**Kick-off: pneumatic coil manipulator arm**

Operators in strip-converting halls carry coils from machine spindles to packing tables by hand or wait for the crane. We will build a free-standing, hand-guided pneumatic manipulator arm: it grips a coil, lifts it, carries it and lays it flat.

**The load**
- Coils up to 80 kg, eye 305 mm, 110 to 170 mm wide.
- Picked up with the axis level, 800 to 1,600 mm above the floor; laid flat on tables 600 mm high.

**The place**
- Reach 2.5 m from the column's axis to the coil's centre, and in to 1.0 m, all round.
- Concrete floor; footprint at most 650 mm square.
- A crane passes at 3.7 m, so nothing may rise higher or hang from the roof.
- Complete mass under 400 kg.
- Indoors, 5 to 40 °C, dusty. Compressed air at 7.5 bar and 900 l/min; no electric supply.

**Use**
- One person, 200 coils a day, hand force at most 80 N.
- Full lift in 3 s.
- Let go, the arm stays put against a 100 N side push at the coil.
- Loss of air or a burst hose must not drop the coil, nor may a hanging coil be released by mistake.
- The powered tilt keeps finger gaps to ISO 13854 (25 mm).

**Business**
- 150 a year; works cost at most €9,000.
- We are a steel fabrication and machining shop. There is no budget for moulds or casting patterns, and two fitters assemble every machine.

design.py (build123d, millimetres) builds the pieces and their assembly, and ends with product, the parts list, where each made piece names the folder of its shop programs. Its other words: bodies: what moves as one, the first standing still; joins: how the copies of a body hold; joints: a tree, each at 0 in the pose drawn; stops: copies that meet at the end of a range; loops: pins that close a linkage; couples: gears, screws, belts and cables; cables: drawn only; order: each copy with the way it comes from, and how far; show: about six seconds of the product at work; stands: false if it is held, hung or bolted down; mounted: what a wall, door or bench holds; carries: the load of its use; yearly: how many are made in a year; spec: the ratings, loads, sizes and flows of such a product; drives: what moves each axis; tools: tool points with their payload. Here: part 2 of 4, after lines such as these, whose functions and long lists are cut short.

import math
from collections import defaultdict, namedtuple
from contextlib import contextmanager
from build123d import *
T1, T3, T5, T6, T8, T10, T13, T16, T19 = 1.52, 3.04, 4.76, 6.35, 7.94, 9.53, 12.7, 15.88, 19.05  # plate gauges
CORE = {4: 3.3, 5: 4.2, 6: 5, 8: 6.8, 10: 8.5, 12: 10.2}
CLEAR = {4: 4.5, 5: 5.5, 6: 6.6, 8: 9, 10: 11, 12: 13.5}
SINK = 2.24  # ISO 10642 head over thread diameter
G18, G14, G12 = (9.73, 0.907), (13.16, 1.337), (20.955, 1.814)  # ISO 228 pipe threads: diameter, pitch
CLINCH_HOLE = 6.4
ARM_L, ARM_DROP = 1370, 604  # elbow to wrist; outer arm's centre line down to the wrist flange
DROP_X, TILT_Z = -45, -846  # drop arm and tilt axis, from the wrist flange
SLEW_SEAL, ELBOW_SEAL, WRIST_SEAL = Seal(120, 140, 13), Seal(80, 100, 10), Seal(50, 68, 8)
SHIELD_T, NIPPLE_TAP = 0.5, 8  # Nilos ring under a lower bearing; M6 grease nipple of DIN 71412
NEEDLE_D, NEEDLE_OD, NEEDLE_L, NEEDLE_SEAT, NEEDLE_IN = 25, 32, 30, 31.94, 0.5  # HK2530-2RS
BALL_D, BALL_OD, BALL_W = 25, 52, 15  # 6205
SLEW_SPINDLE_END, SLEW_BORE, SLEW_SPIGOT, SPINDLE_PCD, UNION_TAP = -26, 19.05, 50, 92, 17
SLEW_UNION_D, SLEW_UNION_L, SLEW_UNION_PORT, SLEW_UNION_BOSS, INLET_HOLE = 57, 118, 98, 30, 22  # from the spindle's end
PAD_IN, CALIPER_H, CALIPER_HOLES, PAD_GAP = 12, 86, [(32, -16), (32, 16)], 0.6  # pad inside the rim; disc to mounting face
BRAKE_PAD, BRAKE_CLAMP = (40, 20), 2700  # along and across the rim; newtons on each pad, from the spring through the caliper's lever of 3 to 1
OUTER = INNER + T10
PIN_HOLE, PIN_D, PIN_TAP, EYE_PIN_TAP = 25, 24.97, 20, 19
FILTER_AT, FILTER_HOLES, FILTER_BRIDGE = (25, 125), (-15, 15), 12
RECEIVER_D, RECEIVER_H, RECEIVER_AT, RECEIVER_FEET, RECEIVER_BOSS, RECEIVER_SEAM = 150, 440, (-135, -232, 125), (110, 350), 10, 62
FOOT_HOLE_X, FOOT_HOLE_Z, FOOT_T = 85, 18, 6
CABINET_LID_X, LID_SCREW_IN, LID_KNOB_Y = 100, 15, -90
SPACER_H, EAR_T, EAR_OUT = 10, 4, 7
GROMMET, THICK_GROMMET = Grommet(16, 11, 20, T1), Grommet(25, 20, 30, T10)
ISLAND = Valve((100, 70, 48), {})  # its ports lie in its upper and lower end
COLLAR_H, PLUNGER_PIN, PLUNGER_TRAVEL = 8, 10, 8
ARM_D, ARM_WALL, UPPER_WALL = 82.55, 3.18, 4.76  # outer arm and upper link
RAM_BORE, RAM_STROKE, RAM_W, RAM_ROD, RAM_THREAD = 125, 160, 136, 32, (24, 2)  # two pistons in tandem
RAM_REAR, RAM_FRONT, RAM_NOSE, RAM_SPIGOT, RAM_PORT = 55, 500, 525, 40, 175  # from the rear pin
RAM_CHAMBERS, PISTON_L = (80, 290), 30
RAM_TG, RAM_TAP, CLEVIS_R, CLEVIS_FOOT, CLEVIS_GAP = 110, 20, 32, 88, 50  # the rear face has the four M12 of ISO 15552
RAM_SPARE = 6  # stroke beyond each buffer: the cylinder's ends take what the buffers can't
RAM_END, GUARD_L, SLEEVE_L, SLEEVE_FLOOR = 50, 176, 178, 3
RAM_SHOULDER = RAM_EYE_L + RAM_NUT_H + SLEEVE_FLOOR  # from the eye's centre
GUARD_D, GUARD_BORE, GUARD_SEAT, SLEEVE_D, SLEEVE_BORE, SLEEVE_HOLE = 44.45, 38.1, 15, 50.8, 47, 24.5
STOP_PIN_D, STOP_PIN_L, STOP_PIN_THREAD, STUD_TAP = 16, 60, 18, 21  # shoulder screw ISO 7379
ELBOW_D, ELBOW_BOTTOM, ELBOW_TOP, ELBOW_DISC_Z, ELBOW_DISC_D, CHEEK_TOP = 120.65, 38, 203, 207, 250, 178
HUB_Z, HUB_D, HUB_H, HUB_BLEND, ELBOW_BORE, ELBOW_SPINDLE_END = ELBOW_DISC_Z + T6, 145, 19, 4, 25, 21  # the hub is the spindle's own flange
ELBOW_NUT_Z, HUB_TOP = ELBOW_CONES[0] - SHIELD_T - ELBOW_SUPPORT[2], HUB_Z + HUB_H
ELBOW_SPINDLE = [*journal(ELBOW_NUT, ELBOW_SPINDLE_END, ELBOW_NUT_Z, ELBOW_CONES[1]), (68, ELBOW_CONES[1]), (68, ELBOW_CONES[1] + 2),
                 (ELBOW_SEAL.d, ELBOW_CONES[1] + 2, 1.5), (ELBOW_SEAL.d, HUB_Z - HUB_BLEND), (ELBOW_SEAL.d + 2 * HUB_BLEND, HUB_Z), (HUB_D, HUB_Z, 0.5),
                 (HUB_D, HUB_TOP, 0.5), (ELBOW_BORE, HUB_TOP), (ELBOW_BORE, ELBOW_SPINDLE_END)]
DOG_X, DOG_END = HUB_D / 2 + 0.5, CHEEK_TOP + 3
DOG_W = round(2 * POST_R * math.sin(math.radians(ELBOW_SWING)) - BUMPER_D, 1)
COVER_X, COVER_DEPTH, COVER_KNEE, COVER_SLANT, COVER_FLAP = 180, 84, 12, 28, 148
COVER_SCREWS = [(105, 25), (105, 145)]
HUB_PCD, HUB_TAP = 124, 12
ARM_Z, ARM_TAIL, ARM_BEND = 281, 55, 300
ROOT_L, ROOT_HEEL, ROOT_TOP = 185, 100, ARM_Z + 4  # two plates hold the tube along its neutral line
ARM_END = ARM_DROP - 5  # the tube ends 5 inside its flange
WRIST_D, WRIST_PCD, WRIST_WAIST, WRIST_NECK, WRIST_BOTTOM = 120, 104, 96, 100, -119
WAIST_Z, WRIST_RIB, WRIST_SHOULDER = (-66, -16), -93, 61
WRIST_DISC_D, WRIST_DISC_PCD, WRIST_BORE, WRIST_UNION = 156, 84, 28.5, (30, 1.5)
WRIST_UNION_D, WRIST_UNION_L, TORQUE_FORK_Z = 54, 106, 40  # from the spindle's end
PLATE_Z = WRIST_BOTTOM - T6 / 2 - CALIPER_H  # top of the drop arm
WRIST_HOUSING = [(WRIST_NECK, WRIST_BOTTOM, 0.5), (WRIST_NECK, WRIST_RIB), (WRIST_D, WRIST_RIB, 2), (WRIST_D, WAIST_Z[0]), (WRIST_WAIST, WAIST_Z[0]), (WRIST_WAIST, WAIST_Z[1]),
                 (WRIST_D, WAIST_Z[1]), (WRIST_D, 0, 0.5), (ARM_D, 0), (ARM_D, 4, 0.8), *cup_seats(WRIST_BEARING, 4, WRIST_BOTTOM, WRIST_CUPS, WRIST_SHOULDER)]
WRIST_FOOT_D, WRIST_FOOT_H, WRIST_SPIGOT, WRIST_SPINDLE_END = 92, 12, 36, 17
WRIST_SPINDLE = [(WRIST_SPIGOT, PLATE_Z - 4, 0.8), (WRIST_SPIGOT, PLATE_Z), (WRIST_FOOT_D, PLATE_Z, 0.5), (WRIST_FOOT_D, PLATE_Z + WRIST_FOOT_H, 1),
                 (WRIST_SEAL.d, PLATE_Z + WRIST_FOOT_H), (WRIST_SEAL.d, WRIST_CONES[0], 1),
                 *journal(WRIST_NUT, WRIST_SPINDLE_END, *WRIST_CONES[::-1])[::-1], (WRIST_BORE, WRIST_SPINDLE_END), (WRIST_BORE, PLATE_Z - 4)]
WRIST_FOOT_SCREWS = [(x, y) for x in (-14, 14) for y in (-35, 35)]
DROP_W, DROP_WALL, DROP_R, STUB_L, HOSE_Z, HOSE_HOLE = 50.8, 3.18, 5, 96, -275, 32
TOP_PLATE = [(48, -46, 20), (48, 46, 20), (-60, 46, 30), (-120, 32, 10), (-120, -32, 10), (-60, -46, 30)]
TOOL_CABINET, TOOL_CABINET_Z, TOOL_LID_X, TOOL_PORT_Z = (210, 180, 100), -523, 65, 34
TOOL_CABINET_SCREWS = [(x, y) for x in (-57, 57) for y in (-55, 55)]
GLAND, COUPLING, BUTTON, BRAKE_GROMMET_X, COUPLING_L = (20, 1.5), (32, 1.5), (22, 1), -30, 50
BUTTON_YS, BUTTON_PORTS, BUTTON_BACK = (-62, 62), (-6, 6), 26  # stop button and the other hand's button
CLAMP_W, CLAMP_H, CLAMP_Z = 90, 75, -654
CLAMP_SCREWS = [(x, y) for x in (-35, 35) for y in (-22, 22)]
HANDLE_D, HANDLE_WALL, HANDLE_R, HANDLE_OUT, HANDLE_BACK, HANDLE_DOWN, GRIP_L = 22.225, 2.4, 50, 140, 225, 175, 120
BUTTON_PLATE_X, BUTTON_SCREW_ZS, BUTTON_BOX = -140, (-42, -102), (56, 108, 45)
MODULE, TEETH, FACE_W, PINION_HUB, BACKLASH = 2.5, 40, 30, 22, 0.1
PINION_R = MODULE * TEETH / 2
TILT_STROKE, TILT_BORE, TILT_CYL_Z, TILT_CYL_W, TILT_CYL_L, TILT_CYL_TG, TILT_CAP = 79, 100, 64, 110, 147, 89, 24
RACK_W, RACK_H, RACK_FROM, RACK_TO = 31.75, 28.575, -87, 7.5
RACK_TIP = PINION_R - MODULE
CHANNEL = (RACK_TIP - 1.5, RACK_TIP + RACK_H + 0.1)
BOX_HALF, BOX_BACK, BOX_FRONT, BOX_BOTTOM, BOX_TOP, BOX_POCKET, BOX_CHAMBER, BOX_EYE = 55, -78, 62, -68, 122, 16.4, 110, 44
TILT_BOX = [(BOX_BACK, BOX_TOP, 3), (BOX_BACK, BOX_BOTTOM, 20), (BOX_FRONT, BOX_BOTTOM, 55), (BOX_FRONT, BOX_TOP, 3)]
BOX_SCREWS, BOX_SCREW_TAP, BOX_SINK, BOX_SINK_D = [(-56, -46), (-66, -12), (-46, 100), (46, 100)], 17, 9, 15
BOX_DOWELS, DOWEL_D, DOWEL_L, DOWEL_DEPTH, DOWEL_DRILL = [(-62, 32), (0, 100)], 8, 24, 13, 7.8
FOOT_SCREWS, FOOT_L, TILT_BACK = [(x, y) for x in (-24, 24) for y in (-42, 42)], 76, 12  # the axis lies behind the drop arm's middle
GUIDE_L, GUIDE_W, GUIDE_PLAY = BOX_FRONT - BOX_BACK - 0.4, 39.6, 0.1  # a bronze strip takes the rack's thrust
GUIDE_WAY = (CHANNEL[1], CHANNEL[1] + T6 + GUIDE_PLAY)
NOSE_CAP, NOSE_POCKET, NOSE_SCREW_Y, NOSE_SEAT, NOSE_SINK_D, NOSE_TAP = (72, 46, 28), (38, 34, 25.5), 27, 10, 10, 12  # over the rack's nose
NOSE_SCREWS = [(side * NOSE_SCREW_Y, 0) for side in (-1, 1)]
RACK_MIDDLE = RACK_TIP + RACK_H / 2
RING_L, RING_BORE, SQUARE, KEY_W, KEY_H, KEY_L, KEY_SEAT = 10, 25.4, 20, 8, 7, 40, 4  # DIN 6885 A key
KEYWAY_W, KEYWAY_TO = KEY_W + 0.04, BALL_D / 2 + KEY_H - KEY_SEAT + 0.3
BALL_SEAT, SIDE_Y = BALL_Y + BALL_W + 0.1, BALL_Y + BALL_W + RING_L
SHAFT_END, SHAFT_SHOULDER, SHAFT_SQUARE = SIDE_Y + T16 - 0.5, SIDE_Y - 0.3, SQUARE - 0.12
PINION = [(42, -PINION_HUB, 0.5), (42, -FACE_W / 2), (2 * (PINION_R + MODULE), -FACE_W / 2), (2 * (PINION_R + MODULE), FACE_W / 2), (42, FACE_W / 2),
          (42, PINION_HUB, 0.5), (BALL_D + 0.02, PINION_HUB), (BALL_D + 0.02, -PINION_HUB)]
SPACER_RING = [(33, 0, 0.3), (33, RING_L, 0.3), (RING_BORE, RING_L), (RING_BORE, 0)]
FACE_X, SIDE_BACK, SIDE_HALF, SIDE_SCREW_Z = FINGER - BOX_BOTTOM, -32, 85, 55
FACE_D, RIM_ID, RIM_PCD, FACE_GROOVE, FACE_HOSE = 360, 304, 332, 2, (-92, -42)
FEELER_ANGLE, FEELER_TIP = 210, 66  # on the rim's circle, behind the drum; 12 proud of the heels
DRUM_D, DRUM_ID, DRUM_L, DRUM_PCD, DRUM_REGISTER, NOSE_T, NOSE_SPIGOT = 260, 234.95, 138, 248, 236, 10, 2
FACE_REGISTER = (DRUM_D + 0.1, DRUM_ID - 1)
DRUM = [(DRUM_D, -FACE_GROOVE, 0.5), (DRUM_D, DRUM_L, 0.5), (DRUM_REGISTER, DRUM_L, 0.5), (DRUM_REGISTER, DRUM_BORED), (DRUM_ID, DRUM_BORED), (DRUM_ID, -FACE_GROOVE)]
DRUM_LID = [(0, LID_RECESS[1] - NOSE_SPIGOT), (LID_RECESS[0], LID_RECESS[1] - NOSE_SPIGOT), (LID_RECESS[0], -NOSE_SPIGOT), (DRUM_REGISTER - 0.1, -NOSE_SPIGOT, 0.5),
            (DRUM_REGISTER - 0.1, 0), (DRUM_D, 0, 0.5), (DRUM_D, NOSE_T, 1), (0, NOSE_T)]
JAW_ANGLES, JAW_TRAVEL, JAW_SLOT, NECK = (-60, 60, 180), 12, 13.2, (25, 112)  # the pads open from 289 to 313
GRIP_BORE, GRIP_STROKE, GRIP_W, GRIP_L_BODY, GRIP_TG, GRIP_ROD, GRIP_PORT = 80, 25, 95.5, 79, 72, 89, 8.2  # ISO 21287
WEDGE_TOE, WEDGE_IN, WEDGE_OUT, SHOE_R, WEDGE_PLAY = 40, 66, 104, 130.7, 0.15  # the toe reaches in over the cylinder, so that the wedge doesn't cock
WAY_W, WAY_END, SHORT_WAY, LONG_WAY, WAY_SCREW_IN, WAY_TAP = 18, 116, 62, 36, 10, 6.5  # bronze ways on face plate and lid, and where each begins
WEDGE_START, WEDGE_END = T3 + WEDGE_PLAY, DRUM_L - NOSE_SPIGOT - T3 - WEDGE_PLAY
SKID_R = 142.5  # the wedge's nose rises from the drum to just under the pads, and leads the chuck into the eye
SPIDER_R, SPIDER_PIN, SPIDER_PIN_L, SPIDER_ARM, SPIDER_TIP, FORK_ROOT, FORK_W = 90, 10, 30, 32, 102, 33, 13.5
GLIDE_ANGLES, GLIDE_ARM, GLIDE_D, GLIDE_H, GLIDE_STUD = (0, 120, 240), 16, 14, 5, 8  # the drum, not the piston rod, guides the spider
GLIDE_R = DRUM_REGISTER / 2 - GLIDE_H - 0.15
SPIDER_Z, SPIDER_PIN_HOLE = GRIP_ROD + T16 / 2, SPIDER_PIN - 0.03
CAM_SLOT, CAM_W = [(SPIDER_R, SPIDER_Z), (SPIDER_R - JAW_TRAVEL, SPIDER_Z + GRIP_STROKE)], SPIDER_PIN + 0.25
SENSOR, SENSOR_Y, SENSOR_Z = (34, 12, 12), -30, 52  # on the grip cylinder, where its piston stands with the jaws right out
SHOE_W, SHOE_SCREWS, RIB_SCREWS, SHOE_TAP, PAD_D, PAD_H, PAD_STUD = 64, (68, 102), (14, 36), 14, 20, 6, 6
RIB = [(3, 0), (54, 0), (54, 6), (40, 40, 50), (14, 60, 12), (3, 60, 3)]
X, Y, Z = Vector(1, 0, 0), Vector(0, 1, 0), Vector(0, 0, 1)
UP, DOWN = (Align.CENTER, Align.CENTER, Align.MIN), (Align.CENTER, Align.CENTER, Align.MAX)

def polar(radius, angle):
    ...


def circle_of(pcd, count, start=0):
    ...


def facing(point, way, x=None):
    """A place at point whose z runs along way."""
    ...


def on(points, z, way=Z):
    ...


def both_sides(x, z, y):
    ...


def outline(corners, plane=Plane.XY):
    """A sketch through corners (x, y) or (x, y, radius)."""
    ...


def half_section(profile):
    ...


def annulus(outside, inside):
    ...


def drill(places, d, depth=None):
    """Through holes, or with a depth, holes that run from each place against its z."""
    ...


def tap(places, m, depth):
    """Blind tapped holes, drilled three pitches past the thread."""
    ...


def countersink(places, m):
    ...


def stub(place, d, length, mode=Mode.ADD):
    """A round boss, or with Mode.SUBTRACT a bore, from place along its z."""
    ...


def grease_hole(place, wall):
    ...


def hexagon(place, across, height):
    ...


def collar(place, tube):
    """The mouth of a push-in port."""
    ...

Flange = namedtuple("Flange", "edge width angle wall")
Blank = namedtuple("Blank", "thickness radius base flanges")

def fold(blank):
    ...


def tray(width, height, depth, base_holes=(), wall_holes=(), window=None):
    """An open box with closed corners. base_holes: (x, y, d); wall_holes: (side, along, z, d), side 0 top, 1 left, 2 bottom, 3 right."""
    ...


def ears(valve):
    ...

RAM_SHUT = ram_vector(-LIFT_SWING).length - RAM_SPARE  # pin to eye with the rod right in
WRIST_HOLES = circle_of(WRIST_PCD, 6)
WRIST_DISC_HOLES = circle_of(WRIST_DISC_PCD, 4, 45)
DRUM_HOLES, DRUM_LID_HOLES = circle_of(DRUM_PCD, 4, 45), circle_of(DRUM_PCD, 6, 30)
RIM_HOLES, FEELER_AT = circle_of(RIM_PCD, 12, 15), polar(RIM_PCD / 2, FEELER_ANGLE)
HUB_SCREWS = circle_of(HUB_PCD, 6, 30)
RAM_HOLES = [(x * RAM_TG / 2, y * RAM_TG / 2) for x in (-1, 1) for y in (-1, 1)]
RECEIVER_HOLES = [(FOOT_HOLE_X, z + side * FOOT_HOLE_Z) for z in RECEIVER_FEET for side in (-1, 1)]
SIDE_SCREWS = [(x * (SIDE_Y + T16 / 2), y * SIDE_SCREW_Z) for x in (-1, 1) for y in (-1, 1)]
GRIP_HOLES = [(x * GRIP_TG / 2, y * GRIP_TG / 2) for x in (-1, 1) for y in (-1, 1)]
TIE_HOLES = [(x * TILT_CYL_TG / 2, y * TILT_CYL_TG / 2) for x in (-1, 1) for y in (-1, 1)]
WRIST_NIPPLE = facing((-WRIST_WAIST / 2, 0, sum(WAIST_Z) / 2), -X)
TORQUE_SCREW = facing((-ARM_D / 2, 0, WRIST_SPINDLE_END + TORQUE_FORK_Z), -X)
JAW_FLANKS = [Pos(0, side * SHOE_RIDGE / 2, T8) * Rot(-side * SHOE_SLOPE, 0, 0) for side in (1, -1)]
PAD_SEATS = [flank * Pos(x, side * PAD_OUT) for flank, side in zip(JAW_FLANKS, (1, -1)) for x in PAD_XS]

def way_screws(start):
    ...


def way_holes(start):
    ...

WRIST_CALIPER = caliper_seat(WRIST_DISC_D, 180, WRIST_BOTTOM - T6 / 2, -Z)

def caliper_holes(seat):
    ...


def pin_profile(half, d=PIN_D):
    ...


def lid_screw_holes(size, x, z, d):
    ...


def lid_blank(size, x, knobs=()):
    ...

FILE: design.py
def elbow_cover_blank():
    reach, height = 2 * T1, CHEEK_TOP - COVER_KNEE
    width, depth, fall = 2 * (OUTER - T1), COVER_DEPTH - reach, math.tan(math.radians(COVER_SLANT))
    with BuildSketch() as front:
        Rectangle(width, height, align=(Align.CENTER, Align.MIN))
    flanges = []
    for side in (1, -1):
        with BuildSketch() as wall:
            add(outline([(side * height / 2, 0), (side * height / 2, depth, 5), (-side * (height / 2 + depth * fall), depth), (-side * height / 2, 0)]))
            with Locations(*[(side * (z - COVER_KNEE - height / 2), COVER_X - x - reach) for x, z in COVER_SCREWS]):
                Circle(CLEAR[5] / 2, mode=Mode.SUBTRACT)
        flanges.append(Flange(Pos(0, height / 2) * Rot(0, 0, side * 90) * Pos(0, width / 2), height, 90, wall.sketch))
    with BuildSketch() as flap:
        Rectangle(width, COVER_FLAP, align=(Align.CENTER, Align.MIN))
    return Blank(T1, T1, front.sketch, [Flange(Rot(0, 0, 180), width, 90 - COVER_SLANT, flap.sketch), *flanges])


def make_elbow_cover():
    with BuildPart() as cover:
        fold(elbow_cover_blank())
    return cover.part


def make_elbow_spindle():
    with BuildPart() as spindle:
        revolve(half_section(ELBOW_SPINDLE))
        tap(on(HUB_SCREWS, HUB_Z, -Z), 6, HUB_TAP)
    return spindle.part


def make_elbow_disc():
    with BuildPart() as disc:
        with BuildSketch():
            add(annulus(ELBOW_DISC_D, ELBOW_SEAL.d + 14))
            with Locations((DOG_X + T19 / 2, 0)):
                RectangleRounded(T19 + 3, DOG_W + 10, 2, mode=Mode.SUBTRACT)  # for the dog
        extrude(amount=T6)
        countersink(on(HUB_SCREWS, 0, -Z), 6)
    return disc.part


def make_root_plate():
    with BuildPart() as plate:
        extrude(outline([(-ARM_TAIL, HUB_TOP), (ROOT_HEEL, HUB_TOP, 40), (ROOT_L, ROOT_TOP - 12, 4), (ROOT_L, ROOT_TOP), (-ARM_TAIL, ROOT_TOP)]), T10)
    return plate.part


def make_outer_arm():
    section, level = annulus(ARM_D, ARM_D - 2 * ARM_WALL), ARM_L - ARM_BEND
    with BuildPart() as arm:
        extrude(Plane.YZ.offset(-ARM_TAIL) * section, ARM_TAIL + level)
        revolve(Plane.YZ.offset(level) * section, Axis((level, 0, -ARM_BEND), Y), 90)
        extrude(Pos(ARM_L, 0, -ARM_BEND) * section, ARM_BEND - ARM_END)
        drill([Pos(0, 0, 0)], HOSE_HOLE, ARM_D)  # the tubes come up from the spindle
        drill([Pos(ARM_L, 0, -ARM_DROP) * TORQUE_SCREW], 5, 2 * ARM_WALL)
    return arm.part


def make_arm_cap():
    with BuildPart() as cap:
        Cylinder(ARM_D / 2 - 1.5, T3, align=UP)
    return cap.part


def make_wrist_flange():
    with BuildPart() as flange:
        extrude(annulus(WRIST_D, ARM_D + 0.3), T10)
        drill(WRIST_HOLES, CLEAR[8])
    return flange.part


# ================================================================ wrist and drop arm
def make_wrist_housing():
    with BuildPart() as housing:
        revolve(half_section(WRIST_HOUSING))
        drill(on(WRIST_HOLES, 0), 8, 12)
        drill(on(WRIST_HOLES, 0), CORE[8], -WAIST_Z[1])
        tap(on(WRIST_DISC_HOLES, WRIST_BOTTOM, -Z), 6, 12)
        grease_hole(WRIST_NIPPLE, (WRIST_WAIST - WRIST_SHOULDER) / 2)
    return housing.part


def make_wrist_disc():
    with BuildPart() as disc:
        extrude(annulus(WRIST_DISC_D, WRIST_SEAL.d + 8), T6)
        drill(WRIST_DISC_HOLES, CLEAR[6])
    return disc.part


def make_wrist_spindle():
    with BuildPart() as spindle:
        revolve(half_section(WRIST_SPINDLE))
        drill(WRIST_FOOT_SCREWS, 8)
        drill([Pos(0, 0, WRIST_SPINDLE_END)], WRIST_UNION[0], UNION_TAP)
    return spindle.part


def make_top_plate():
    with BuildPart() as plate:
        extrude(outline(TOP_PLATE), T13)
        drill([(0, 0)], WRIST_SPIGOT + 0.3)
        drill(WRIST_FOOT_SCREWS, CLEAR[8])
        drill(caliper_holes(WRIST_CALIPER), CLEAR[6])
    return plate.part


DROP_TOP = PLATE_Z - T13
DROP_L = DROP_TOP - (TILT_Z + BOX_TOP + T13)


def square_tube():
    with BuildSketch() as section:
        RectangleRounded(DROP_W, DROP_W, DROP_R)
        RectangleRounded(DROP_W - 2 * DROP_WALL, DROP_W - 2 * DROP_WALL, DROP_R - DROP_WALL, mode=Mode.SUBTRACT)
    return section.sketch


def make_drop_arm():
    with BuildPart() as tube:
        extrude(square_tube(), -DROP_L)
        drill([facing((0, 0, HOSE_Z - DROP_TOP), X)], HOSE_HOLE)
    return tube.part


def make_drop_knee():
    with BuildPart() as tube:
        extrude(square_tube(), -STUB_L - DROP_W)
        split(bisect_by=Plane((0, 0, -STUB_L), z_dir=Z - X))
        drill([facing((0, 0, HOSE_Z - DROP_TOP), X)], HOSE_HOLE, DROP_W)
    return tube.part


def make_knee_cap():
    with BuildPart() as cap:
        with BuildSketch():
            RectangleRounded(68, 48, 3)
        extrude(amount=T3)
    return cap.part


def make_plate_gusset():
    with BuildPart() as gusset:
        extrude(outline([(0, 0), (-46, 0), (-46, -8), (-8, -32), (0, -32)]), T6)
    return gusset.part


def make_foot_plate():
    with BuildPart() as plate:
        with BuildSketch(), Locations((TILT_BACK / 2, 0)):
            RectangleRounded(FOOT_L + TILT_BACK, 2 * BOX_HALF, 8)
        extrude(amount=T13)
        drill(FOOT_SCREWS, CLEAR[10])
    return plate.part


def make_cabinet_plate():
    with BuildPart() as plate:
        with BuildSketch():
            RectangleRounded(140, 136, 8)
        extrude(amount=T6)
        drill(TOOL_CABINET_SCREWS, 6)
        drill(ears(ISLAND), 4)
    return plate.part


def tool_cabinet_blank():
    walls = [(0, 0, TOOL_PORT_Z, GLAND[0] + 0.5), (0, BRAKE_GROMMET_X, TOOL_PORT_Z, GROMMET.hole), (2, 0, TOOL_PORT_Z, COUPLING[0] + 0.5),
             *[(1, y, TOOL_PORT_Z, BUTTON[0] + 0.5) for y in (0, *BUTTON_YS)], *lid_screw_holes(TOOL_CABINET, TOOL_LID_X, TOOL_CABINET[2] - LID_SCREW_IN, CLINCH_HOLE)]
    return tray(*TOOL_CABINET, [*[(x, y, CLEAR[6]) for x, y in TOOL_CABINET_SCREWS], *[(x, y, CLEAR[4]) for x, y in ears(ISLAND)]], walls)


def make_tool_cabinet():
    with BuildPart() as cabinet:
        fold(tool_cabinet_blank())
    return cabinet.part


def make_tool_cabinet_lid():
    with BuildPart() as lid:
        fold(lid_blank(TOOL_CABINET, TOOL_LID_X))
    return lid.part


def clamp_outline():
    with BuildSketch() as sketch:
        RectangleRounded(CLAMP_W, CLAMP_H, 6)
    return sketch.sketch


def make_clamp_plate():
    with BuildPart() as plate:
        extrude(clamp_outline(), T10)
        drill(CLAMP_SCREWS, CLEAR[8])
    return plate.part


def make_handle_plate():
    with BuildPart() as plate:
        extrude(clamp_outline(), T10)
        drill(CLAMP_SCREWS, 8)
    return plate.part


def make_handle():
    with BuildPart() as handle:
        with BuildLine() as path:
            FilletPolyline((0, 0, 0), (0, HANDLE_OUT, 0), (-HANDLE_BACK, HANDLE_OUT, 0), (-HANDLE_BACK, HANDLE_OUT, -HANDLE_DOWN), radius=HANDLE_R)
        with BuildSketch(Plane.XZ):
            Circle(HANDLE_D / 2)
            Circle(HANDLE_D / 2 - HANDLE_WALL, mode=Mode.SUBTRACT)
        sweep(path=path.line)
    return handle.part


def make_button_plate():
    with BuildPart() as plate:
        extrude(outline([(-19, 11, 4), (-19, -116, 6), (19, -116, 6), (19, 11, 4)]), T5)
        drill([(0, z) for z in BUTTON_SCREW_ZS], CLEAR[5])
    return plate.part


# ================================================================ tilt unit
def dowel_hole(side):
    """Tight in the far half, a slip fit in the near one."""
    return DOWEL_D - 0.03 * side


def tilt_housing(side):
    """What both halves have. The split face is z = 0, and the half lies toward -side."""
    extrude(outline(TILT_BOX), -side * BOX_HALF)
    mouth = facing((0, 0, 0), side * Z)
    drill([mouth], BOX_CHAMBER, BOX_POCKET)
    drill([mouth], BALL_OD, BALL_SEAT)
    drill([mouth], BOX_EYE)
    with Locations((0, sum(CHANNEL) / 2, 0)):
        Box(200, CHANNEL[1] - CHANNEL[0], 2 * BOX_POCKET, mode=Mode.SUBTRACT)  # the rack's way
    with Locations((0, sum(GUIDE_WAY) / 2, 0)):
        Box(200, GUIDE_WAY[1] - GUIDE_WAY[0], GUIDE_W + 4 * GUIDE_PLAY, mode=Mode.SUBTRACT)
    tap([facing((BOX_FRONT, RACK_MIDDLE, -side * NOSE_SCREW_Y), X)], 5, NOSE_TAP)
    drill(on(BOX_DOWELS, 0, side * Z), dowel_hole(side), DOWEL_DEPTH)
    drill(on(BOX_DOWELS, 0, side * Z), DOWEL_DRILL, DOWEL_DEPTH + 2.5)
    tap([facing((x, BOX_TOP, z), Y) for x, z in FOOT_SCREWS if side * z < 0], 10, 20)
    tap([facing((BOX_BACK, TILT_CYL_Z + y, z), -X) for y, z in TIE_HOLES if side * z < 0], 8, 18)


def make_far_tilt_housing():
    with BuildPart() as housing:
        tilt_housing(1)
        tap(on(BOX_SCREWS, 0), 8, BOX_SCREW_TAP)
    return housing.part


def make_near_tilt_housing():
    with BuildPart() as housing:
        tilt_housing(-1)
        with Locations(*on(BOX_SCREWS, BOX_HALF)):
            CounterBoreHole(CLEAR[8] / 2, BOX_SINK_D / 2, BOX_SINK)
    return housing.part


def pinion_teeth():
    """Involute teeth of 20 degrees, one of them on +x."""
    pressure = math.radians(20)
    base, root, tip = PINION_R * math.cos(pressure), PINION_R - 1.25 * MODULE, PINION_R + MODULE
    involute = lambda a: math.tan(a) - a
    half = lambda r: math.degrees((math.pi * MODULE / 2 - BACKLASH) / (2 * PINION_R) + involute(pressure) - involute(math.acos(min(base / r, 1))))
    radii = [base + (tip - base) * (k / 5) ** 1.5 for k in range(6)]
    with BuildSketch() as sketch:
        with BuildLine():
            for k in range(TEETH):
                middle = 360 * k / TEETH
                for side in (-1, 1):
                    Line(polar(root, middle + side * half(base)), polar(base, middle + side * half(base)))
                    Spline(*[polar(r, middle + side * half(r)) for r in radii])
                ThreePointArc(polar(tip, middle - half(tip)), polar(tip, middle), polar(tip, middle + half(tip)))
                ThreePointArc(polar(root, middle + half(base)), polar(root, middle + 180 / TEETH), polar(root, middle + 360 / TEETH - half(base)))
        make_face()
    return sketch.sketch


def make_pinion():
    with BuildPart() as pinion:
        revolve(half_section(PINION))
        extrude(pinion_teeth(), PINION_HUB + 1, both=True, mode=Mode.INTERSECT)
        Box(KEYWAY_TO, KEYWAY_W, 2 * PINION_HUB, align=(Align.MIN, Align.CENTER, Align.CENTER), mode=Mode.SUBTRACT)
    return pinion.part


RACK_GAPS = range(-11, 2)


def make_rack():
    slope, half = math.tan(math.radians(20)), math.pi * MODULE / 4 + BACKLASH / 2
    root, mouth = half - 1.25 * MODULE * slope, half + MODULE * slope
    with BuildPart() as rack:
        with BuildSketch(Plane.XZ):
            with Locations((RACK_FROM, RACK_TIP)):
                Rectangle(RACK_TO - RACK_FROM, RACK_H, align=Align.MIN)
            with Locations(*[(k * math.pi * MODULE, PINION_R) for k in RACK_GAPS]):
                Polygon((-mouth, -MODULE), (mouth, -MODULE), (root, 1.25 * MODULE), (-root, 1.25 * MODULE), align=None, mode=Mode.SUBTRACT)
        extrude(amount=RACK_W / 2, both=True)
        tap([facing((RACK_FROM, 0, TILT_CYL_Z), -X)], 12, 24)
    return rack.part


def make_rack_guide():  # shut in between the cylinder's spacer and the nose cap
    with BuildPart() as guide:
        Box(GUIDE_L, GUIDE_W, T6, align=UP)
    return guide.part


def nose_outline():
    with BuildSketch() as sketch:
        RectangleRounded(*NOSE_CAP[:2], 6)
    return sketch.sketch


def pocket_outline():
    with BuildSketch() as sketch:
        RectangleRounded(*NOSE_POCKET[:2], 6)
    return sketch.sketch


def make_nose_cap():
    with BuildPart() as cap:
        extrude(nose_outline(), NOSE_CAP[2])
        extrude(pocket_outline(), NOSE_POCKET[2], mode=Mode.SUBTRACT)
        with Locations(*on(NOSE_SCREWS, NOSE_CAP[2])):
            CounterBoreHole(CLEAR[5] / 2, NOSE_SINK_D / 2, NOSE_CAP[2] - NOSE_SEAT)
    return cap.part


def make_cylinder_spacer():  # room for the rack's tail
    with BuildPart() as spacer:
        with BuildSketch():
            RectangleRounded(TILT_CYL_W, TILT_CYL_W, 10)
            with Locations((sum(CHANNEL) / 2 - TILT_CYL_Z, 0)):
                RectangleRounded(RACK_H + 8, RACK_W + 8, 4, mode=Mode.SUBTRACT)
        extrude(amount=T19)
        drill(TIE_HOLES, CLEAR[8])
    return spacer.part


def make_tilt_shaft():
    with BuildPart() as shaft:
        revolve(half_section(pin_profile(SHAFT_END, BALL_D)))
        with BuildSketch(Plane.XY.offset(SHAFT_SHOULDER), Plane.YX.offset(SHAFT_SHOULDER)):
            Circle(BALL_D)
            Rectangle(SHAFT_SQUARE, SHAFT_SQUARE, mode=Mode.SUBTRACT)  # squares for the side plates
        extrude(amount=T16, mode=Mode.SUBTRACT)
        with BuildSketch(Plane.YZ.offset(BALL_D / 2 - KEY_SEAT)):
            SlotOverall(KEY_L, KEY_W, rotation=90)
        extrude(amount=KEY_SEAT, mode=Mode.SUBTRACT)
        tap([facing(side * SHAFT_END * Z, side * Z) for side in (1, -1)], 10, PIN_TAP)
    return shaft.part


def make_spacer_ring():
    with BuildPart() as ring:
        revolve(half_section(SPACER_RING))
    return ring.part


def make_side_plate():
    with BuildPart() as plate:
        with BuildSketch():
            add(outline([(SIDE_BACK, -SIDE_HALF, 25), (FACE_X, -SIDE_HALF), (FACE_X, SIDE_HALF), (SIDE_BACK, SIDE_HALF, 25)]))
            Rectangle(SQUARE, SQUARE, mode=Mode.SUBTRACT)
        extrude(amount=T16)
        tap([facing((FACE_X, side * SIDE_SCREW_Z, T16 / 2), X) for side in (-1, 1)], 8, 18)
    return plate.part


# ================================================================ chuck
def make_face_plate():
    with BuildPart() as plate:
        Cylinder(FACE_D / 2, T10, align=UP)
        extrude(annulus(*FACE_REGISTER).moved(Pos(0, 0, T10)), -FACE_GROOVE, mode=Mode.SUBTRACT)  # the drum's register
        drill(DRUM_HOLES, CLEAR[6])
        drill(RIM_HOLES, 6)
        drill([FEELER_AT], 12)
        drill(way_holes(SHORT_WAY), 4)
        drill(SIDE_SCREWS, CLEAR[8])
        drill([FACE_HOSE], THICK_GROMMET.hole)
        countersink(on(GRIP_HOLES, 0, -Z), 10)
    return plate.part


def make_rim_guard():
    with BuildPart() as guard:
        extrude(annulus(FACE_D + 4, RIM_ID), T5)
        drill(RIM_HOLES, CLEAR[6])
        drill([FEELER_AT], CLEAR[12])
    return guard.part


def jaw_slot(angle):
    """Open to the nose, so that spider and wedges go in as one."""
    start, end = NECK[0] - 1, DRUM_L + 1
    with BuildSketch(Plane(Rot(0, 0, angle) * facing((WEDGE_OUT, 0, (start + end) / 2), X, Z))) as slot:
        SlotCenterToCenter(end - start, JAW_SLOT)
    return slot.sketch


def make_drum():
    with BuildPart() as drum:
        revolve(half_section(DRUM))
        for angle in JAW_ANGLES:
            extrude(jaw_slot(angle), DRUM_D, mode=Mode.SUBTRACT)
        tap(on(DRUM_HOLES, -FACE_GROOVE, -Z), 6, 15)
        tap(on(DRUM_LID_HOLES, DRUM_L), 5, 12)
    return drum.part


def make_drum_lid():
    with BuildPart() as lid:
        revolve(half_section(DRUM_LID))
        drill(DRUM_LID_HOLES, CLEAR[5])
        tap(on(way_holes(LONG_WAY), -NOSE_SPIGOT, -Z), 4, WAY_TAP)
    return lid.part


def make_way(start):
    with BuildPart() as way:
        with BuildSketch(), Locations(((start + WAY_END) / 2, 0)):
            RectangleRounded(WAY_END - start, WAY_W, 2)
        extrude(amount=T3)
        countersink(on(way_screws(start), T3), 4)
    return way.part


GLIDE_SEATS = [Rot(0, 0, angle) * facing((GLIDE_R, 0, T16 / 2), X) for angle in GLIDE_ANGLES]


def make_spider():
    with BuildPart() as spider:
        with BuildSketch() as star:
            with PolarLocations(0, 3, JAW_ANGLES[0]):
                Rectangle(SPIDER_TIP, SPIDER_ARM, align=(Align.MIN, Align.CENTER))
            with PolarLocations(0, 3, GLIDE_ANGLES[0]):
                Rectangle(GLIDE_R, GLIDE_ARM, align=(Align.MIN, Align.CENTER))
            fillet([v for v in star.vertices() if math.hypot(v.X, v.Y) < SPIDER_ARM], 8)
            with PolarLocations((FORK_ROOT + SPIDER_TIP) / 2 + FORK_W, 3, JAW_ANGLES[0]):
                SlotOverall(SPIDER_TIP - FORK_ROOT + 2 * FORK_W, FORK_W, mode=Mode.SUBTRACT)
        extrude(amount=T16)
        drill([(0, 0)], CLEAR[12])
        drill([Rot(0, 0, angle) * facing((SPIDER_R, SPIDER_ARM / 2, T16 / 2), Y) for angle in JAW_ANGLES], SPIDER_PIN_HOLE, SPIDER_ARM)
        tap(GLIDE_SEATS, 6, GLIDE_STUD + 2)
    return spider.part


def wedge_outline(stock=0):
    """stock: on the two edges that run on the ways."""
    start, end, toe = WEDGE_START - stock, WEDGE_END + stock, GRIP_ROD - 3
    with BuildSketch() as sketch:
        add(outline([(WEDGE_IN, start, 2), (WEDGE_OUT, start, 2), (WEDGE_OUT, NECK[0], 2), (SHOE_R, NECK[0]), (SHOE_R, NECK[1] + 0.3), (SKID_R, NECK[1] + 0.3),
                     (SKID_R, NECK[1] + 3, 3), (DRUM_D / 2 - 1, WEDGE_END - 1), (DRUM_D / 2 - 1, end), (WEDGE_TOE, end, 2), (WEDGE_TOE, WEDGE_END - 14, 4), (WEDGE_IN, toe, 8)]))
        SlotArc(Edge.make_line(*CAM_SLOT), CAM_W, mode=Mode.SUBTRACT)
    return sketch.sketch


def make_jaw_wedge():
    with BuildPart() as wedge:
        extrude(wedge_outline(), T13)
        tap([facing((SHOE_R, z, T13 / 2), X) for z in SHOE_SCREWS], 6, SHOE_TAP)
    return wedge.part


def jaw_outline():
    return outline([(2, -SHOE_W / 2, 3), (NECK[1], -SHOE_W / 2, 12), (NECK[1], SHOE_W / 2, 12), (2, SHOE_W / 2, 3)])


def make_jaw():
    with BuildPart() as jaw:
        extrude(jaw_outline(), T8)
        for flank in JAW_FLANKS:
            split(bisect_by=Plane(flank), keep=Keep.BOTTOM)
        countersink(on([(x, 0) for x in SHOE_SCREWS], T8), 6)
        countersink(on([(x, 0) for x in RIB_SCREWS], 0, -Z), 6)
        drill(PAD_SEATS, 6, T8)
    return jaw.part


def make_jaw_heel():
    with BuildPart() as heel:
        extrude(outline(RIB), T13)
        tap([facing((x, 0, T13 / 2), -Y) for x in RIB_SCREWS], 6, SHOE_TAP)
    return heel.part


# ================================================================ bought: fasteners
CAP_HEAD = {4: (7, 3), 5: (8.5, 4), 6: (10, 5), 8: (13, 6), 10: (16, 8), 12: (18, 10)}  # head, key
BUTTON_HEAD = {5: (9.5, 2.75, 3), 6: (10.5, 3.3, 4), 8: (14, 4.4, 5), 10: (17.5, 5.5, 6)}  # head, height, key


def socket(z, key, depth):
    with BuildSketch(Plane.XY.offset(z)) as sketch:
        RegularPolygon(key / 2, 6, major_radius=False)
    extrude(sketch.sketch, -depth, mode=Mode.SUBTRACT)


def make_cap_screw(m, length):
    head, key = CAP_HEAD[m]
    with BuildPart() as screw:
        revolve(half_section([(0, -length), (m, -length, 0.6), (m, 0), (head, 0), (head, m, m / 12), (0, m)]))
        socket(m, key, 0.55 * m)
    return screw.part


def make_button_screw(m, length):
    head, high, key = BUTTON_HEAD[m]
    with BuildPart() as screw:
        with BuildSketch(Plane.XZ):
            with BuildLine():
                Polyline((0.62 * key, high), (0, high), (0, -length), (m / 2 - 0.6, -length), (m / 2, 0.6 - length), (m / 2, 0), (head / 2, 0), (head / 2, 0.15 * high))
                RadiusArc((0.62 * key, high), (head / 2, 0.15 * high), 0.7 * head)
            make_face()
        revolve()
        socket(high, key, 0.6 * high)
    return screw.part

def make_countersunk_screw(m, length):
    with BuildPart() as screw:
        revolve(half_section([(0, -length), (m, -length, m / 10), (m, -(SINK - 1) * m / 2), (SINK * m, 0), (0, 0)]))
        socket(0, {4: 2.5, 6: 4, 8: 5, 10: 6}[m], 0.44 * m)
    return screw.part


def make_nut(d, across, high):
    with BuildPart() as nut:
        hexagon(Pos(), across, high)
        revolve(half_section([(d, 0), (1.16 * across, 0, 0.07 * across), (1.16 * across, high, 0.07 * across), (d, high)] if high > 0.15 * across
                             else [(d, 0), (1.16 * across, 0), (1.16 * across, high), (d, high)]), mode=Mode.INTERSECT)
    return nut.part


def make_ring(bore, outside, length):
    """Washers, sleeves, bearing rings and buffers."""
    with BuildPart() as ring:
        extrude(annulus(outside, bore), length)
    return ring.part


def make_dowel(d, length):
    with BuildPart() as dowel:
        revolve(half_section([(0, 0), (d, 0, d / 10), (d, length, d / 10), (0, length)]))
    return dowel.part


def make_clinch_nut():
    with BuildPart() as nut:
        revolve(half_section([(5, -0.9), (CLINCH_HOLE, -0.9), (CLINCH_HOLE, 0), (8.7, 0), (8.7, 2), (5, 2)]))
    return nut.part


def make_stop_pin():
    with BuildPart() as screw:
        revolve(half_section([(0, -STOP_PIN_THREAD), (12, -STOP_PIN_THREAD, 1), (12, -4), (9.6, -4), (9.6, 0), (STOP_PIN_D, 0, 0.5), (STOP_PIN_D, STOP_PIN_L),
                              (24, STOP_PIN_L), (24, STOP_PIN_L + 10, 1), (0, STOP_PIN_L + 10)]))
        socket(STOP_PIN_L + 10, 8, 6.6)
    return screw.part


def make_grease_nipple():
    with BuildPart() as nipple:
        revolve(half_section([(0, 3), (2.5, 3), (2.5, -5.5), (6, -5.5, 0.6), (6, 3), (4.9, 4.4), (4.9, 5.8), (6.5, 6.8), (6.5, 7.9), (3.2, 10.5), (2, 10.5), (2, 10), (0, 10)]))
        with BuildSketch():
            RegularPolygon(3.5, 6, major_radius=False, rotation=30)
            Circle(1.25, mode=Mode.SUBTRACT)
        extrude(amount=3)
        with Locations((0, 0, 9.6)):
            Sphere(0.9)  # the ball that closes it
    return nipple.part


def make_lid_knob():
    with BuildPart() as knob:
        with BuildSketch(Plane.XY.offset(10)) as star:
            Circle(16)
            with PolarLocations(18, 7):
                Circle(4.8, mode=Mode.SUBTRACT)
            fillet(star.vertices(), 1.9)
        extrude(amount=11)
        revolve(half_section([(0, -10), (5, -10, 0.5), (5, 0), (12, 0), (12, 10), (0, 10)]))
    return knob.part


def make_key():
    with BuildPart() as key:
        with BuildSketch():
            SlotOverall(KEY_L, KEY_W)
        extrude(amount=KEY_H)
    return key.part


# ================================================================ bought: bearings and seals
def make_cup(b):
    slope = math.tan(math.radians(b.angle))
    with BuildPart() as cup:
        revolve(half_section([(b.od, 0, 1.2), (b.od, b.cup), (0.1 + 2 * (b.cup - b.apex) * slope, b.cup), (0.1 - 2 * b.apex * slope, 0)]))
    return cup.part


def make_cone(b):
    taper = math.radians(b.angle - b.lean)
    slope, long = math.tan(math.radians(b.lean) - taper), 0.68 * b.cone
    low, high = b.width - 0.87 * b.cone, b.width - 0.19 * b.cone
    small, large = (2 * (z - b.apex) * slope + 0.4 for z in (low, high))
    with BuildPart() as cone:
        revolve(half_section([(b.bore, b.width - b.cone), (small + 0.24 * b.roller, b.width - b.cone), (small + 0.24 * b.roller, low), (small, low), (large, high),
                              (large + 0.7 * b.roller, high), (large + 0.7 * b.roller, b.width), (b.bore, b.width, 1)]))
        with Locations(*[Rot(0, 0, 360 * k / b.rollers) * Pos(0, 0, b.apex) * Rot(0, b.lean, 0) * Pos(0, 0, b.slant) for k in range(b.rollers)]):
            Cone((b.slant - long / 2) * math.tan(taper), (b.slant + long / 2) * math.tan(taper), long)
    return cone.part


def make_bearing_nut(nut):
    with BuildPart() as ring:
        revolve(half_section([(nut.d, 0), (nut.od, 0, 0.5), (nut.od, nut.high, 0.25 * nut.high), (nut.d, nut.high)]))
        with PolarLocations(nut.od / 2, 4):
            Box(6, 7, 2 * nut.high + 2, mode=Mode.SUBTRACT)
    return ring.part


def make_grease_shield(b):
    """It lies on the cone's back, and its rim runs on the cup's face."""
    rim, face = b.od - 4, b.cup + 0.1 - b.width
    with BuildPart() as shield:
        revolve(half_section([(b.bore, 0), (rim - 2 * SHIELD_T, 0), (rim - 2 * SHIELD_T, face), (rim, face), (rim, SHIELD_T), (b.bore, SHIELD_T)]))
    return shield.part


def make_lip_seal(seal):
    room = seal.od - seal.d
    section = [(0.93, 0), (1, 0.1), (1, 1), (0.74, 1), (0.74, 0.28), (0.36, 0.28), (0.4, 0.9), (0.25, 0.95), (0, 0.72), (0.22, 0.28), (0.24, 0)]
    with BuildPart() as ring:
        revolve(half_section([(seal.d + a * room, b * seal.wide) for a, b in section]))
    return ring.part


def make_needle_bearing():
    with BuildPart() as bearing:
        revolve(half_section([(NEEDLE_D + 1, 0), (NEEDLE_OD, 0, 0.6), (NEEDLE_OD, NEEDLE_L, 0.6), (NEEDLE_D + 1, NEEDLE_L), (NEEDLE_D + 1, NEEDLE_L - 1),
                              (NEEDLE_OD - 2.6, NEEDLE_L - 1), (NEEDLE_OD - 2.6, 1), (NEEDLE_D + 1, 1)]))
        with Locations((0, 0, NEEDLE_L / 2)), PolarLocations(NEEDLE_D / 2 + 1.25, 26):
            Cylinder(1.25, NEEDLE_L - 8)
    return bearing.part


def make_rod_end_body(end):
    """A lined eye on a tapped shank: the bore runs along y, the shank down -z."""
    foot = Pos(0, 0, -end.long)
    with BuildPart() as body:
        Cylinder(end.head / 2, end.eye, rotation=(90, 0, 0))
        fillet(body.edges().filter_by(GeomType.CIRCLE), 0.15 * end.eye)
        stub(foot, end.neck, end.long - (end.ball + end.head) / 4)
        hexagon(foot, end.across, end.hexagon)
        stub(foot, end.thread, end.tapped, Mode.SUBTRACT)
        for face in both_sides(0, 0, 0.45 * end.eye):
            stub(face, 0.7 * end.ball + 0.3 * end.head, 0.1 * end.eye, Mode.SUBTRACT)
        Sphere(end.ball / 2 + 0.03, mode=Mode.SUBTRACT)
    return body.part


def make_rod_end_ball(end):
    with BuildPart() as ball:
        Sphere(end.ball / 2)
        Box(end.ball, end.wide, end.ball, mode=Mode.INTERSECT)
        Cylinder(end.bore / 2, end.wide, rotation=(90, 0, 0), mode=Mode.SUBTRACT)
    return ball.part


# ================================================================ bought: cylinders and brakes
RAM_INLET = facing((0, -RAM_W / 2 - 6, RAM_PORT), -Y, X)
LOW_END_SEAT = facing((-30, 1.5 - RAM_W / 2, RAM_CHAMBERS[1] + RAM_SPARE + PISTON_L / 2), -Y, -Z)  # by the piston, with the arm right down


def make_lift_barrel():
    """Along z from the rear pin, which lies along y."""
    room = RAM_STROKE + PISTON_L
    with BuildPart() as barrel:
        for start, end, width, corner in ((RAM_REAR, RAM_REAR + 35, RAM_W, 14), (RAM_REAR + 35, RAM_FRONT - 35, RAM_W - 3, 26), (RAM_FRONT - 35, RAM_FRONT, RAM_W, 14)):
            with BuildSketch(Plane.XY.offset(start)):
                RectangleRounded(width, width, corner)
            extrude(amount=end - start)
        with Locations(*on(RAM_HOLES, RAM_FRONT)):
            Cylinder(9, 6, align=UP)
        drill(on(RAM_HOLES, RAM_REAR, -Z), 12, RAM_TAP)
        drill([LOW_END_SEAT], 4, 6)
        stub(Pos(0, 0, RAM_FRONT), 60, RAM_NOSE - RAM_FRONT)
        stub(Pos(0, 0, RAM_NOSE), RAM_SPIGOT, GUARD_SEAT)
        stub(RAM_INLET * Pos(0, 0, -10), 30, 10)
        for start in RAM_CHAMBERS:
            stub(Pos(0, 0, start), RAM_BORE, room, Mode.SUBTRACT)
        stub(Pos(0, 0, RAM_CHAMBERS[0]), RAM_ROD + 0.1, RAM_NOSE, Mode.SUBTRACT)
        drill([RAM_INLET], G12[0], 9)
    return barrel.part


def make_lift_rod():
    """As it lies in the barrel when it is right in."""
    shoulder = RAM_SHUT - RAM_SHOULDER
    with BuildPart() as rod:
        stub(Pos(0, 0, RAM_CHAMBERS[0]), RAM_ROD, shoulder - RAM_CHAMBERS[0])
        for start in RAM_CHAMBERS:
            stub(Pos(0, 0, start), RAM_BORE - 0.1, PISTON_L)
        stub(Pos(0, 0, shoulder), RAM_THREAD[0], RAM_END)
    return rod.part


TILT_WH = RACK_FROM - BOX_BACK + T19
TILT_FRONT_PORT = facing((0, TILT_CYL_W / 2, -TILT_CAP / 2), Y, -Z)
TILT_REAR_PORT = facing((0, 0, -TILT_CYL_L), -Z, -Y)


def make_tilt_barrel():
    """The front face is z = 0, and the rod comes out toward +z."""
    with BuildPart() as barrel:
        with BuildSketch(Plane.XY.offset(-TILT_CAP), Plane.XY.offset(-TILT_CYL_L)):
            RectangleRounded(TILT_CYL_W, TILT_CYL_W, 10)
        extrude(amount=TILT_CAP)
        stub(Pos(0, 0, -TILT_CYL_L), TILT_BORE + 6, TILT_CYL_L)
        stub(Pos(0, 0, TILT_CAP - TILT_CYL_L), TILT_BORE, TILT_CYL_L - 2 * TILT_CAP, Mode.SUBTRACT)
        drill([Pos(0, 0, 0)], 20.1, TILT_CAP)
        drill(TIE_HOLES, 8.5)
        drill([TILT_FRONT_PORT, TILT_REAR_PORT], G18[0], 8)
    return barrel.part


def make_tilt_rod():
    rear = TILT_CAP - TILT_CYL_L
    with BuildPart() as rod:
        stub(Pos(0, 0, rear), TILT_BORE - 0.1, TILT_CYL_L - 2 * TILT_CAP - TILT_STROKE)
        stub(Pos(0, 0, rear), 20, TILT_WH - rear)
        stub(Pos(0, 0, TILT_WH), 12, 20)
    return rod.part


GRIP_PORTS = [facing((0, -GRIP_W / 2, z), -Y, way) for z, way in ((GRIP_PORT, Z / 2 - X), (GRIP_L_BODY - GRIP_PORT, -X))]
GRIP_CAP = 2 * GRIP_PORT
SENSOR_SEAT = facing((-GRIP_W / 2, SENSOR_Y, SENSOR_Z), -X, Z)
SENSOR_PORT = Pos(11, 0, SENSOR[2])


def make_grip_barrel():
    with BuildPart() as barrel:
        with BuildSketch():
            RectangleRounded(GRIP_W, GRIP_W, 0.1 * GRIP_W)
        extrude(amount=GRIP_L_BODY)
        stub(Pos(0, 0, GRIP_CAP), GRIP_BORE, GRIP_L_BODY - 2 * GRIP_CAP, Mode.SUBTRACT)
        drill([Pos(0, 0, GRIP_L_BODY)], 20.1, GRIP_CAP)
        drill(GRIP_HOLES, 8.5)
        drill(on(GRIP_HOLES, 0, -Z), 10, 20)
        drill(GRIP_PORTS, G18[0], 7.5)
        drill([SENSOR_SEAT], 4, 6)
    return barrel.part


def make_grip_rod():
    with BuildPart() as rod:
        stub(Pos(0, 0, GRIP_CAP), GRIP_BORE - 0.1, GRIP_L_BODY - 2 * GRIP_CAP - GRIP_STROKE)
        stub(Pos(0, 0, GRIP_CAP), 20, GRIP_ROD - GRIP_CAP)
        drill([Pos(0, 0, GRIP_ROD)], 12, 20)
    return rod.part


def make_piston_sensor():
    with BuildPart() as sensor:
        Box(*SENSOR, align=UP)
        with Locations((0, 0, SENSOR[2])):
            CounterBoreHole(CLEAR[4] / 2, 4, SENSOR[2] - 5)
        collar(SENSOR_PORT, 4)
    return sensor.part


CALIPER_PORT = facing((16, 28, 64), Y)


def brake_pad(z, height, play=0):
    with BuildSketch(Plane.XY.offset(z)) as sketch:
        SlotOverall(BRAKE_PAD[0] + play, BRAKE_PAD[1] + play, rotation=90)
    extrude(sketch.sketch, height, mode=Mode.SUBTRACT if play else Mode.ADD)


def make_caliper_body():
    """The disc's middle plane is z = 0 and its centre lies toward -x; the pads are on the z axis. A spring closes the lever, and air opens it."""
    with BuildPart() as body:
        extrude(outline([(-12, -14, 3), (58, -14, 6), (70, 8, 8), (44, CALIPER_H), (-12, CALIPER_H)], Plane.XZ), 24, both=True)  # the lever frame
        with Locations((PAD_IN + 4, 0, 0)):
            Box(40, 70, 11, align=(Align.MAX, Align.CENTER, Align.CENTER), mode=Mode.SUBTRACT)
        brake_pad(-6, 6 - T6 / 2 - PAD_GAP)  # the fixed pad
        stub(Pos(16, 0, 50), 58, CALIPER_H - 50)  # the cylinder
        for pin in (*both_sides(48, 6, 24), *both_sides(26, 30, 24), *both_sides(0, 16, 24)):
            stub(pin, 9, 2.5)
        brake_pad(0, 26, play=0.1)
        drill(on(CALIPER_HOLES, CALIPER_H), 6, 15)
        collar(CALIPER_PORT, 4)
    return body.part


def make_caliper_pad():
    with BuildPart() as pad:
        brake_pad(T6 / 2 + PAD_GAP, 26 - T6 / 2 - PAD_GAP)
    return pad.part


# ================================================================ bought: air
UNION_THREAD, INLET_THREAD = 14, 12
UNION_INLET = facing((SLEW_UNION_BOSS, 0, SLEW_UNION_PORT), X)


def make_slew_union_rotor():
    with BuildPart() as rotor:
        revolve(half_section([(0, -UNION_THREAD), (G12[0], -UNION_THREAD), (G12[0], 0), (20, 0), (20, 20), (36, 20), (36, 44), (20, 44), (20, 76), (0, 76)]))
        hexagon(Pos(), 30, 12)
        drill([(0, 0)], 12)
    return rotor.part


def make_slew_union_body():
    with BuildPart() as body:
        revolve(half_section([(20.1, 12.5), (SLEW_UNION_D, 12.5, 1), (SLEW_UNION_D, SLEW_UNION_L, 3), (0, SLEW_UNION_L), (0, SLEW_UNION_PORT + 6), (12, SLEW_UNION_PORT + 6),
                              (12, 76.05), (20.1, 76.05), (20.1, 44.02), (36.1, 44.02), (36.1, 19.98), (20.1, 19.98)]))
        stub(UNION_INLET * Pos(0, 0, -8), 32, 8)
        drill([UNION_INLET], G12[0], INLET_THREAD + 2)
        drill([UNION_INLET], 12, SLEW_UNION_BOSS)
    return body.part


def union_ports(end, pcd):
    """The supply in the middle, and five signals round it."""
    for point, tube, outside in [((0, 0), 6, 11), *[(point, 3, 7) for point in circle_of(pcd, 5)]]:
        stub(end * Pos(*point), outside, COLLAR_H)
        stub(end * Pos(*point), tube + 0.2, COLLAR_H, Mode.SUBTRACT)


def make_wrist_union_rotor():
    with BuildPart() as rotor:
        revolve(half_section([(0, -UNION_THREAD), (WRIST_UNION[0], -UNION_THREAD), (WRIST_UNION[0], 0), (28, 0), (28, 16), (40, 16), (40, 26), (28, 26), (28, 94), (0, 94)]))
        hexagon(Pos(), 36, 10)
        union_ports(facing((0, 0, -UNION_THREAD), -Z), 19)
    return rotor.part


def make_wrist_union_body():
    with BuildPart() as body:
        revolve(half_section([(28.1, 10.5), (WRIST_UNION_D, 10.5, 1), (WRIST_UNION_D, WRIST_UNION_L, 2), (0, WRIST_UNION_L), (0, 94.1), (28.1, 94.1),
                              (28.1, 26.02), (40.1, 26.02), (40.1, 15.98), (28.1, 15.98)]))
        with Locations((-WRIST_UNION_D / 2 - 3, 0, TORQUE_FORK_Z)), GridLocations(0, 9.4, 1, 2):
            Box(10, 4, 16)  # the fork that the torque screw stands in
        union_ports(Pos(0, 0, WRIST_UNION_L), 32)
    return body.part


def make_straight_fitting(tube, stem=0):
    with BuildPart() as fitting:
        stub(Pos(0, 0, -INLET_THREAD), G12[0], INLET_THREAD + stem)
        hexagon(Pos(0, 0, stem), 24, 8)
        collar(Pos(0, 0, stem + 8), tube)
        drill([(0, 0)], tube - 1)
    return fitting.part


ELBOW_MOUTH = facing((14, 0, 14), X)


def make_push_in_elbow():
    with BuildPart() as elbow:
        stub(Pos(0, 0, -6), G18[0], 6)
        hexagon(Pos(), 13, 5)
        stub(Pos(0, 0, 5), 12, 15.5)
        stub(facing((0, 0, 14), X), 11, 14)
        collar(ELBOW_MOUTH, 6)
    return elbow.part


CHECK_PILOT = facing((8, 0, 27), X)


def make_check_valve():
    with BuildPart() as valve:
        stub(Pos(0, 0, -6), G18[0], 6)
        stub(Pos(), 14, 33)
        hexagon(Pos(0, 0, 33), 12, 4)
        stub(facing((0, 0, 14), X), 11, 14)
        collar(ELBOW_MOUTH, 6)
        stub(CHECK_PILOT * Pos(0, 0, -8), 10, 8)
        collar(CHECK_PILOT, 4)
    return valve.part


FEELER_THREAD, FEELER_BODY = T5 + T10, 26
FEELER_PORTS = [facing((x, 0, FEELER_BODY), Z) for x in (-5.5, 5.5)]


def make_coil_feeler():
    """It seats on z = 0, and its plunger points down."""
    with BuildPart() as feeler:
        revolve(half_section([(0, -FEELER_THREAD - FEELER_TIP), (8, -FEELER_THREAD - FEELER_TIP, 1.5), (8, -FEELER_THREAD - 48), (10, -FEELER_THREAD - 48),
                              (10, -FEELER_THREAD), (12, -FEELER_THREAD), (12, 0), (0, 0)]))
        hexagon(Pos(), 22, FEELER_BODY)
        for port in FEELER_PORTS:
            collar(port, 4)
    return feeler.part


BLOCK_PORTS = [facing((-16, 0, 26), -X), facing((-16, 0, 12), -X)]


def make_blocking_valve():
    with BuildPart() as valve:
        stub(Pos(0, 0, -8), G12[0], 8)
        hexagon(Pos(), 27, 5)
        with BuildSketch(Plane.XY.offset(5)):
            RectangleRounded(32, 28, 4)
        extrude(amount=32)
        collar(BLOCK_PORTS[0], 10)
        collar(BLOCK_PORTS[1], 4)
    return valve.part


FILTER_PORTS = [facing((side * 55, 0, 28), side * X) for side in (-1, 1)]


def make_filter_regulator():
    """Shut-off valve and filter-regulator side by side; the back is z = 0, y is up."""
    with BuildPart() as unit:
        with BuildSketch():
            with Locations((-31, 0), (31, 0)):
                RectangleRounded(48, 50, 4)
        extrude(amount=54)
        Box(16, 44, FILTER_BRIDGE, align=UP)
        stub(facing((-10, 0, 28), X), 14, 20)
        for x in (-31, 31):
            stub(facing((x, 25, 28), Y), 36, 40)  # knobs
        stub(facing((31, -25, 28), -Y), 42, 70)  # bowl
        stub(facing((31, -95, 28), -Y), 12, 12)
        drill([(0, y) for y in FILTER_HOLES], CLEAR[5])
        for port in FILTER_PORTS:
            collar(port, 10)
    return unit.part


def make_receiver():
    wall_y = -OUTER - RECEIVER_AT[1]
    with BuildPart() as receiver:
        Cylinder(RECEIVER_D / 2, RECEIVER_H, align=UP)
        fillet(receiver.edges().filter_by(GeomType.CIRCLE), 55)
        for z in (RECEIVER_SEAM, RECEIVER_H - RECEIVER_SEAM):
            revolve(half_section([(RECEIVER_D - 2, z - 5), (RECEIVER_D + 3, z - 2), (RECEIVER_D + 3, z + 2), (RECEIVER_D - 2, z + 5)]))  # the seams of its ends
        with BuildSketch(*[Plane.XY.offset(z - 30) for z in RECEIVER_FEET]):
            Polygon((57, 30), (63, 30), (63, wall_y - FOOT_T), (98, wall_y - FOOT_T), (98, wall_y), (57, wall_y), align=None)
        extrude(amount=60)
        revolve(outline([(0, 2.5), (RECEIVER_D / 2 - 2.5, 2.5, 52), (RECEIVER_D / 2 - 2.5, RECEIVER_H - 2.5, 52), (0, RECEIVER_H - 2.5)], Plane.XZ), mode=Mode.SUBTRACT)
        for end in (facing((0, 0, 0), -Z), Pos(0, 0, RECEIVER_H)):
            stub(end, 30, RECEIVER_BOSS)
        drill([(0, 0)], G12[0])
        drill([facing((x, wall_y, z), Y) for x, z in RECEIVER_HOLES], CLEAR[8], FOOT_T)
    return receiver.part


TEE_PORTS = [facing((13, 0, 24), X), facing((0, -13, 24), -Y)]


def make_receiver_tee():
    with BuildPart() as tee:
        stub(Pos(0, 0, -10), G12[0], 10)
        Box(26, 26, 38, align=UP)
        stub(Pos(0, 0, 38), 12, 24)  # drain cock
        for port in TEE_PORTS:
            collar(port, 10)
    return tee.part


def make_safety_valve():
    with BuildPart() as valve:
        stub(Pos(0, 0, -10), G12[0], 10)
        hexagon(Pos(), 24, 24)
        stub(facing((0, 0, 13), -X), 17, 58)
    return valve.part


def make_gauge():
    with BuildPart() as gauge:
        stub(Pos(0, 0, -11), G14[0], 11)
        Box(14, 14, 14, align=UP)
        stub(facing((0, 10, 52), -Y), 80, 30)
        stub(facing((0, -20, 52), Y), 73, 2, Mode.SUBTRACT)
    return gauge.part


def make_gauge_adapter():
    with BuildPart() as adapter:
        hexagon(Pos(), 17, 16)
        stub(Pos(), G14[0], 12, Mode.SUBTRACT)
        collar(Pos(0, 0, 16), 4)
    return adapter.part


def make_plunger_body():
    with BuildPart() as body:
        revolve(half_section([(0, -26), (16, -26, 0.9), (16, 0), (0, 0)]))
        hexagon(Pos(), 19, 8)
        drill([(0, 0)], PLUNGER_PIN + 0.06)
    return body.part


def make_plunger_pin():
    with BuildPart() as pin:
        revolve(half_section([(0, -34), (PLUNGER_PIN, -34, 0.8), (PLUNGER_PIN, 9), (0, 9)]))
        with BuildSketch(Plane.XZ):
            with BuildLine():
                neck = Spline((9.6, 8.3), (14.6, 24.25), tangents=((-0.1, 1), (1, 0.9)))
                rim = ThreePointArc(neck @ 1, (15.5, 27.15), (14.4, 30.35))
                crown = Spline(rim @ 1, (0, 37.3), tangents=((-0.6, 0.5), (-1, 0)))
                Polyline(crown @ 1, (0, 8.3), neck @ 0)
            make_face()
        revolve()
    return pin.part


def valve_body(valve):
    length, width, height = valve.size
    with BuildSketch() as sketch:
        RectangleRounded(length, width, 2)
    extrude(sketch.sketch, height)
    Box(length + 4 * EAR_OUT - 2, 16, EAR_T, align=UP)
    drill(ears(valve), CLEAR[4])
    for x, y, tube in valve.ports.values():
        collar(Pos(x, y, height), tube)
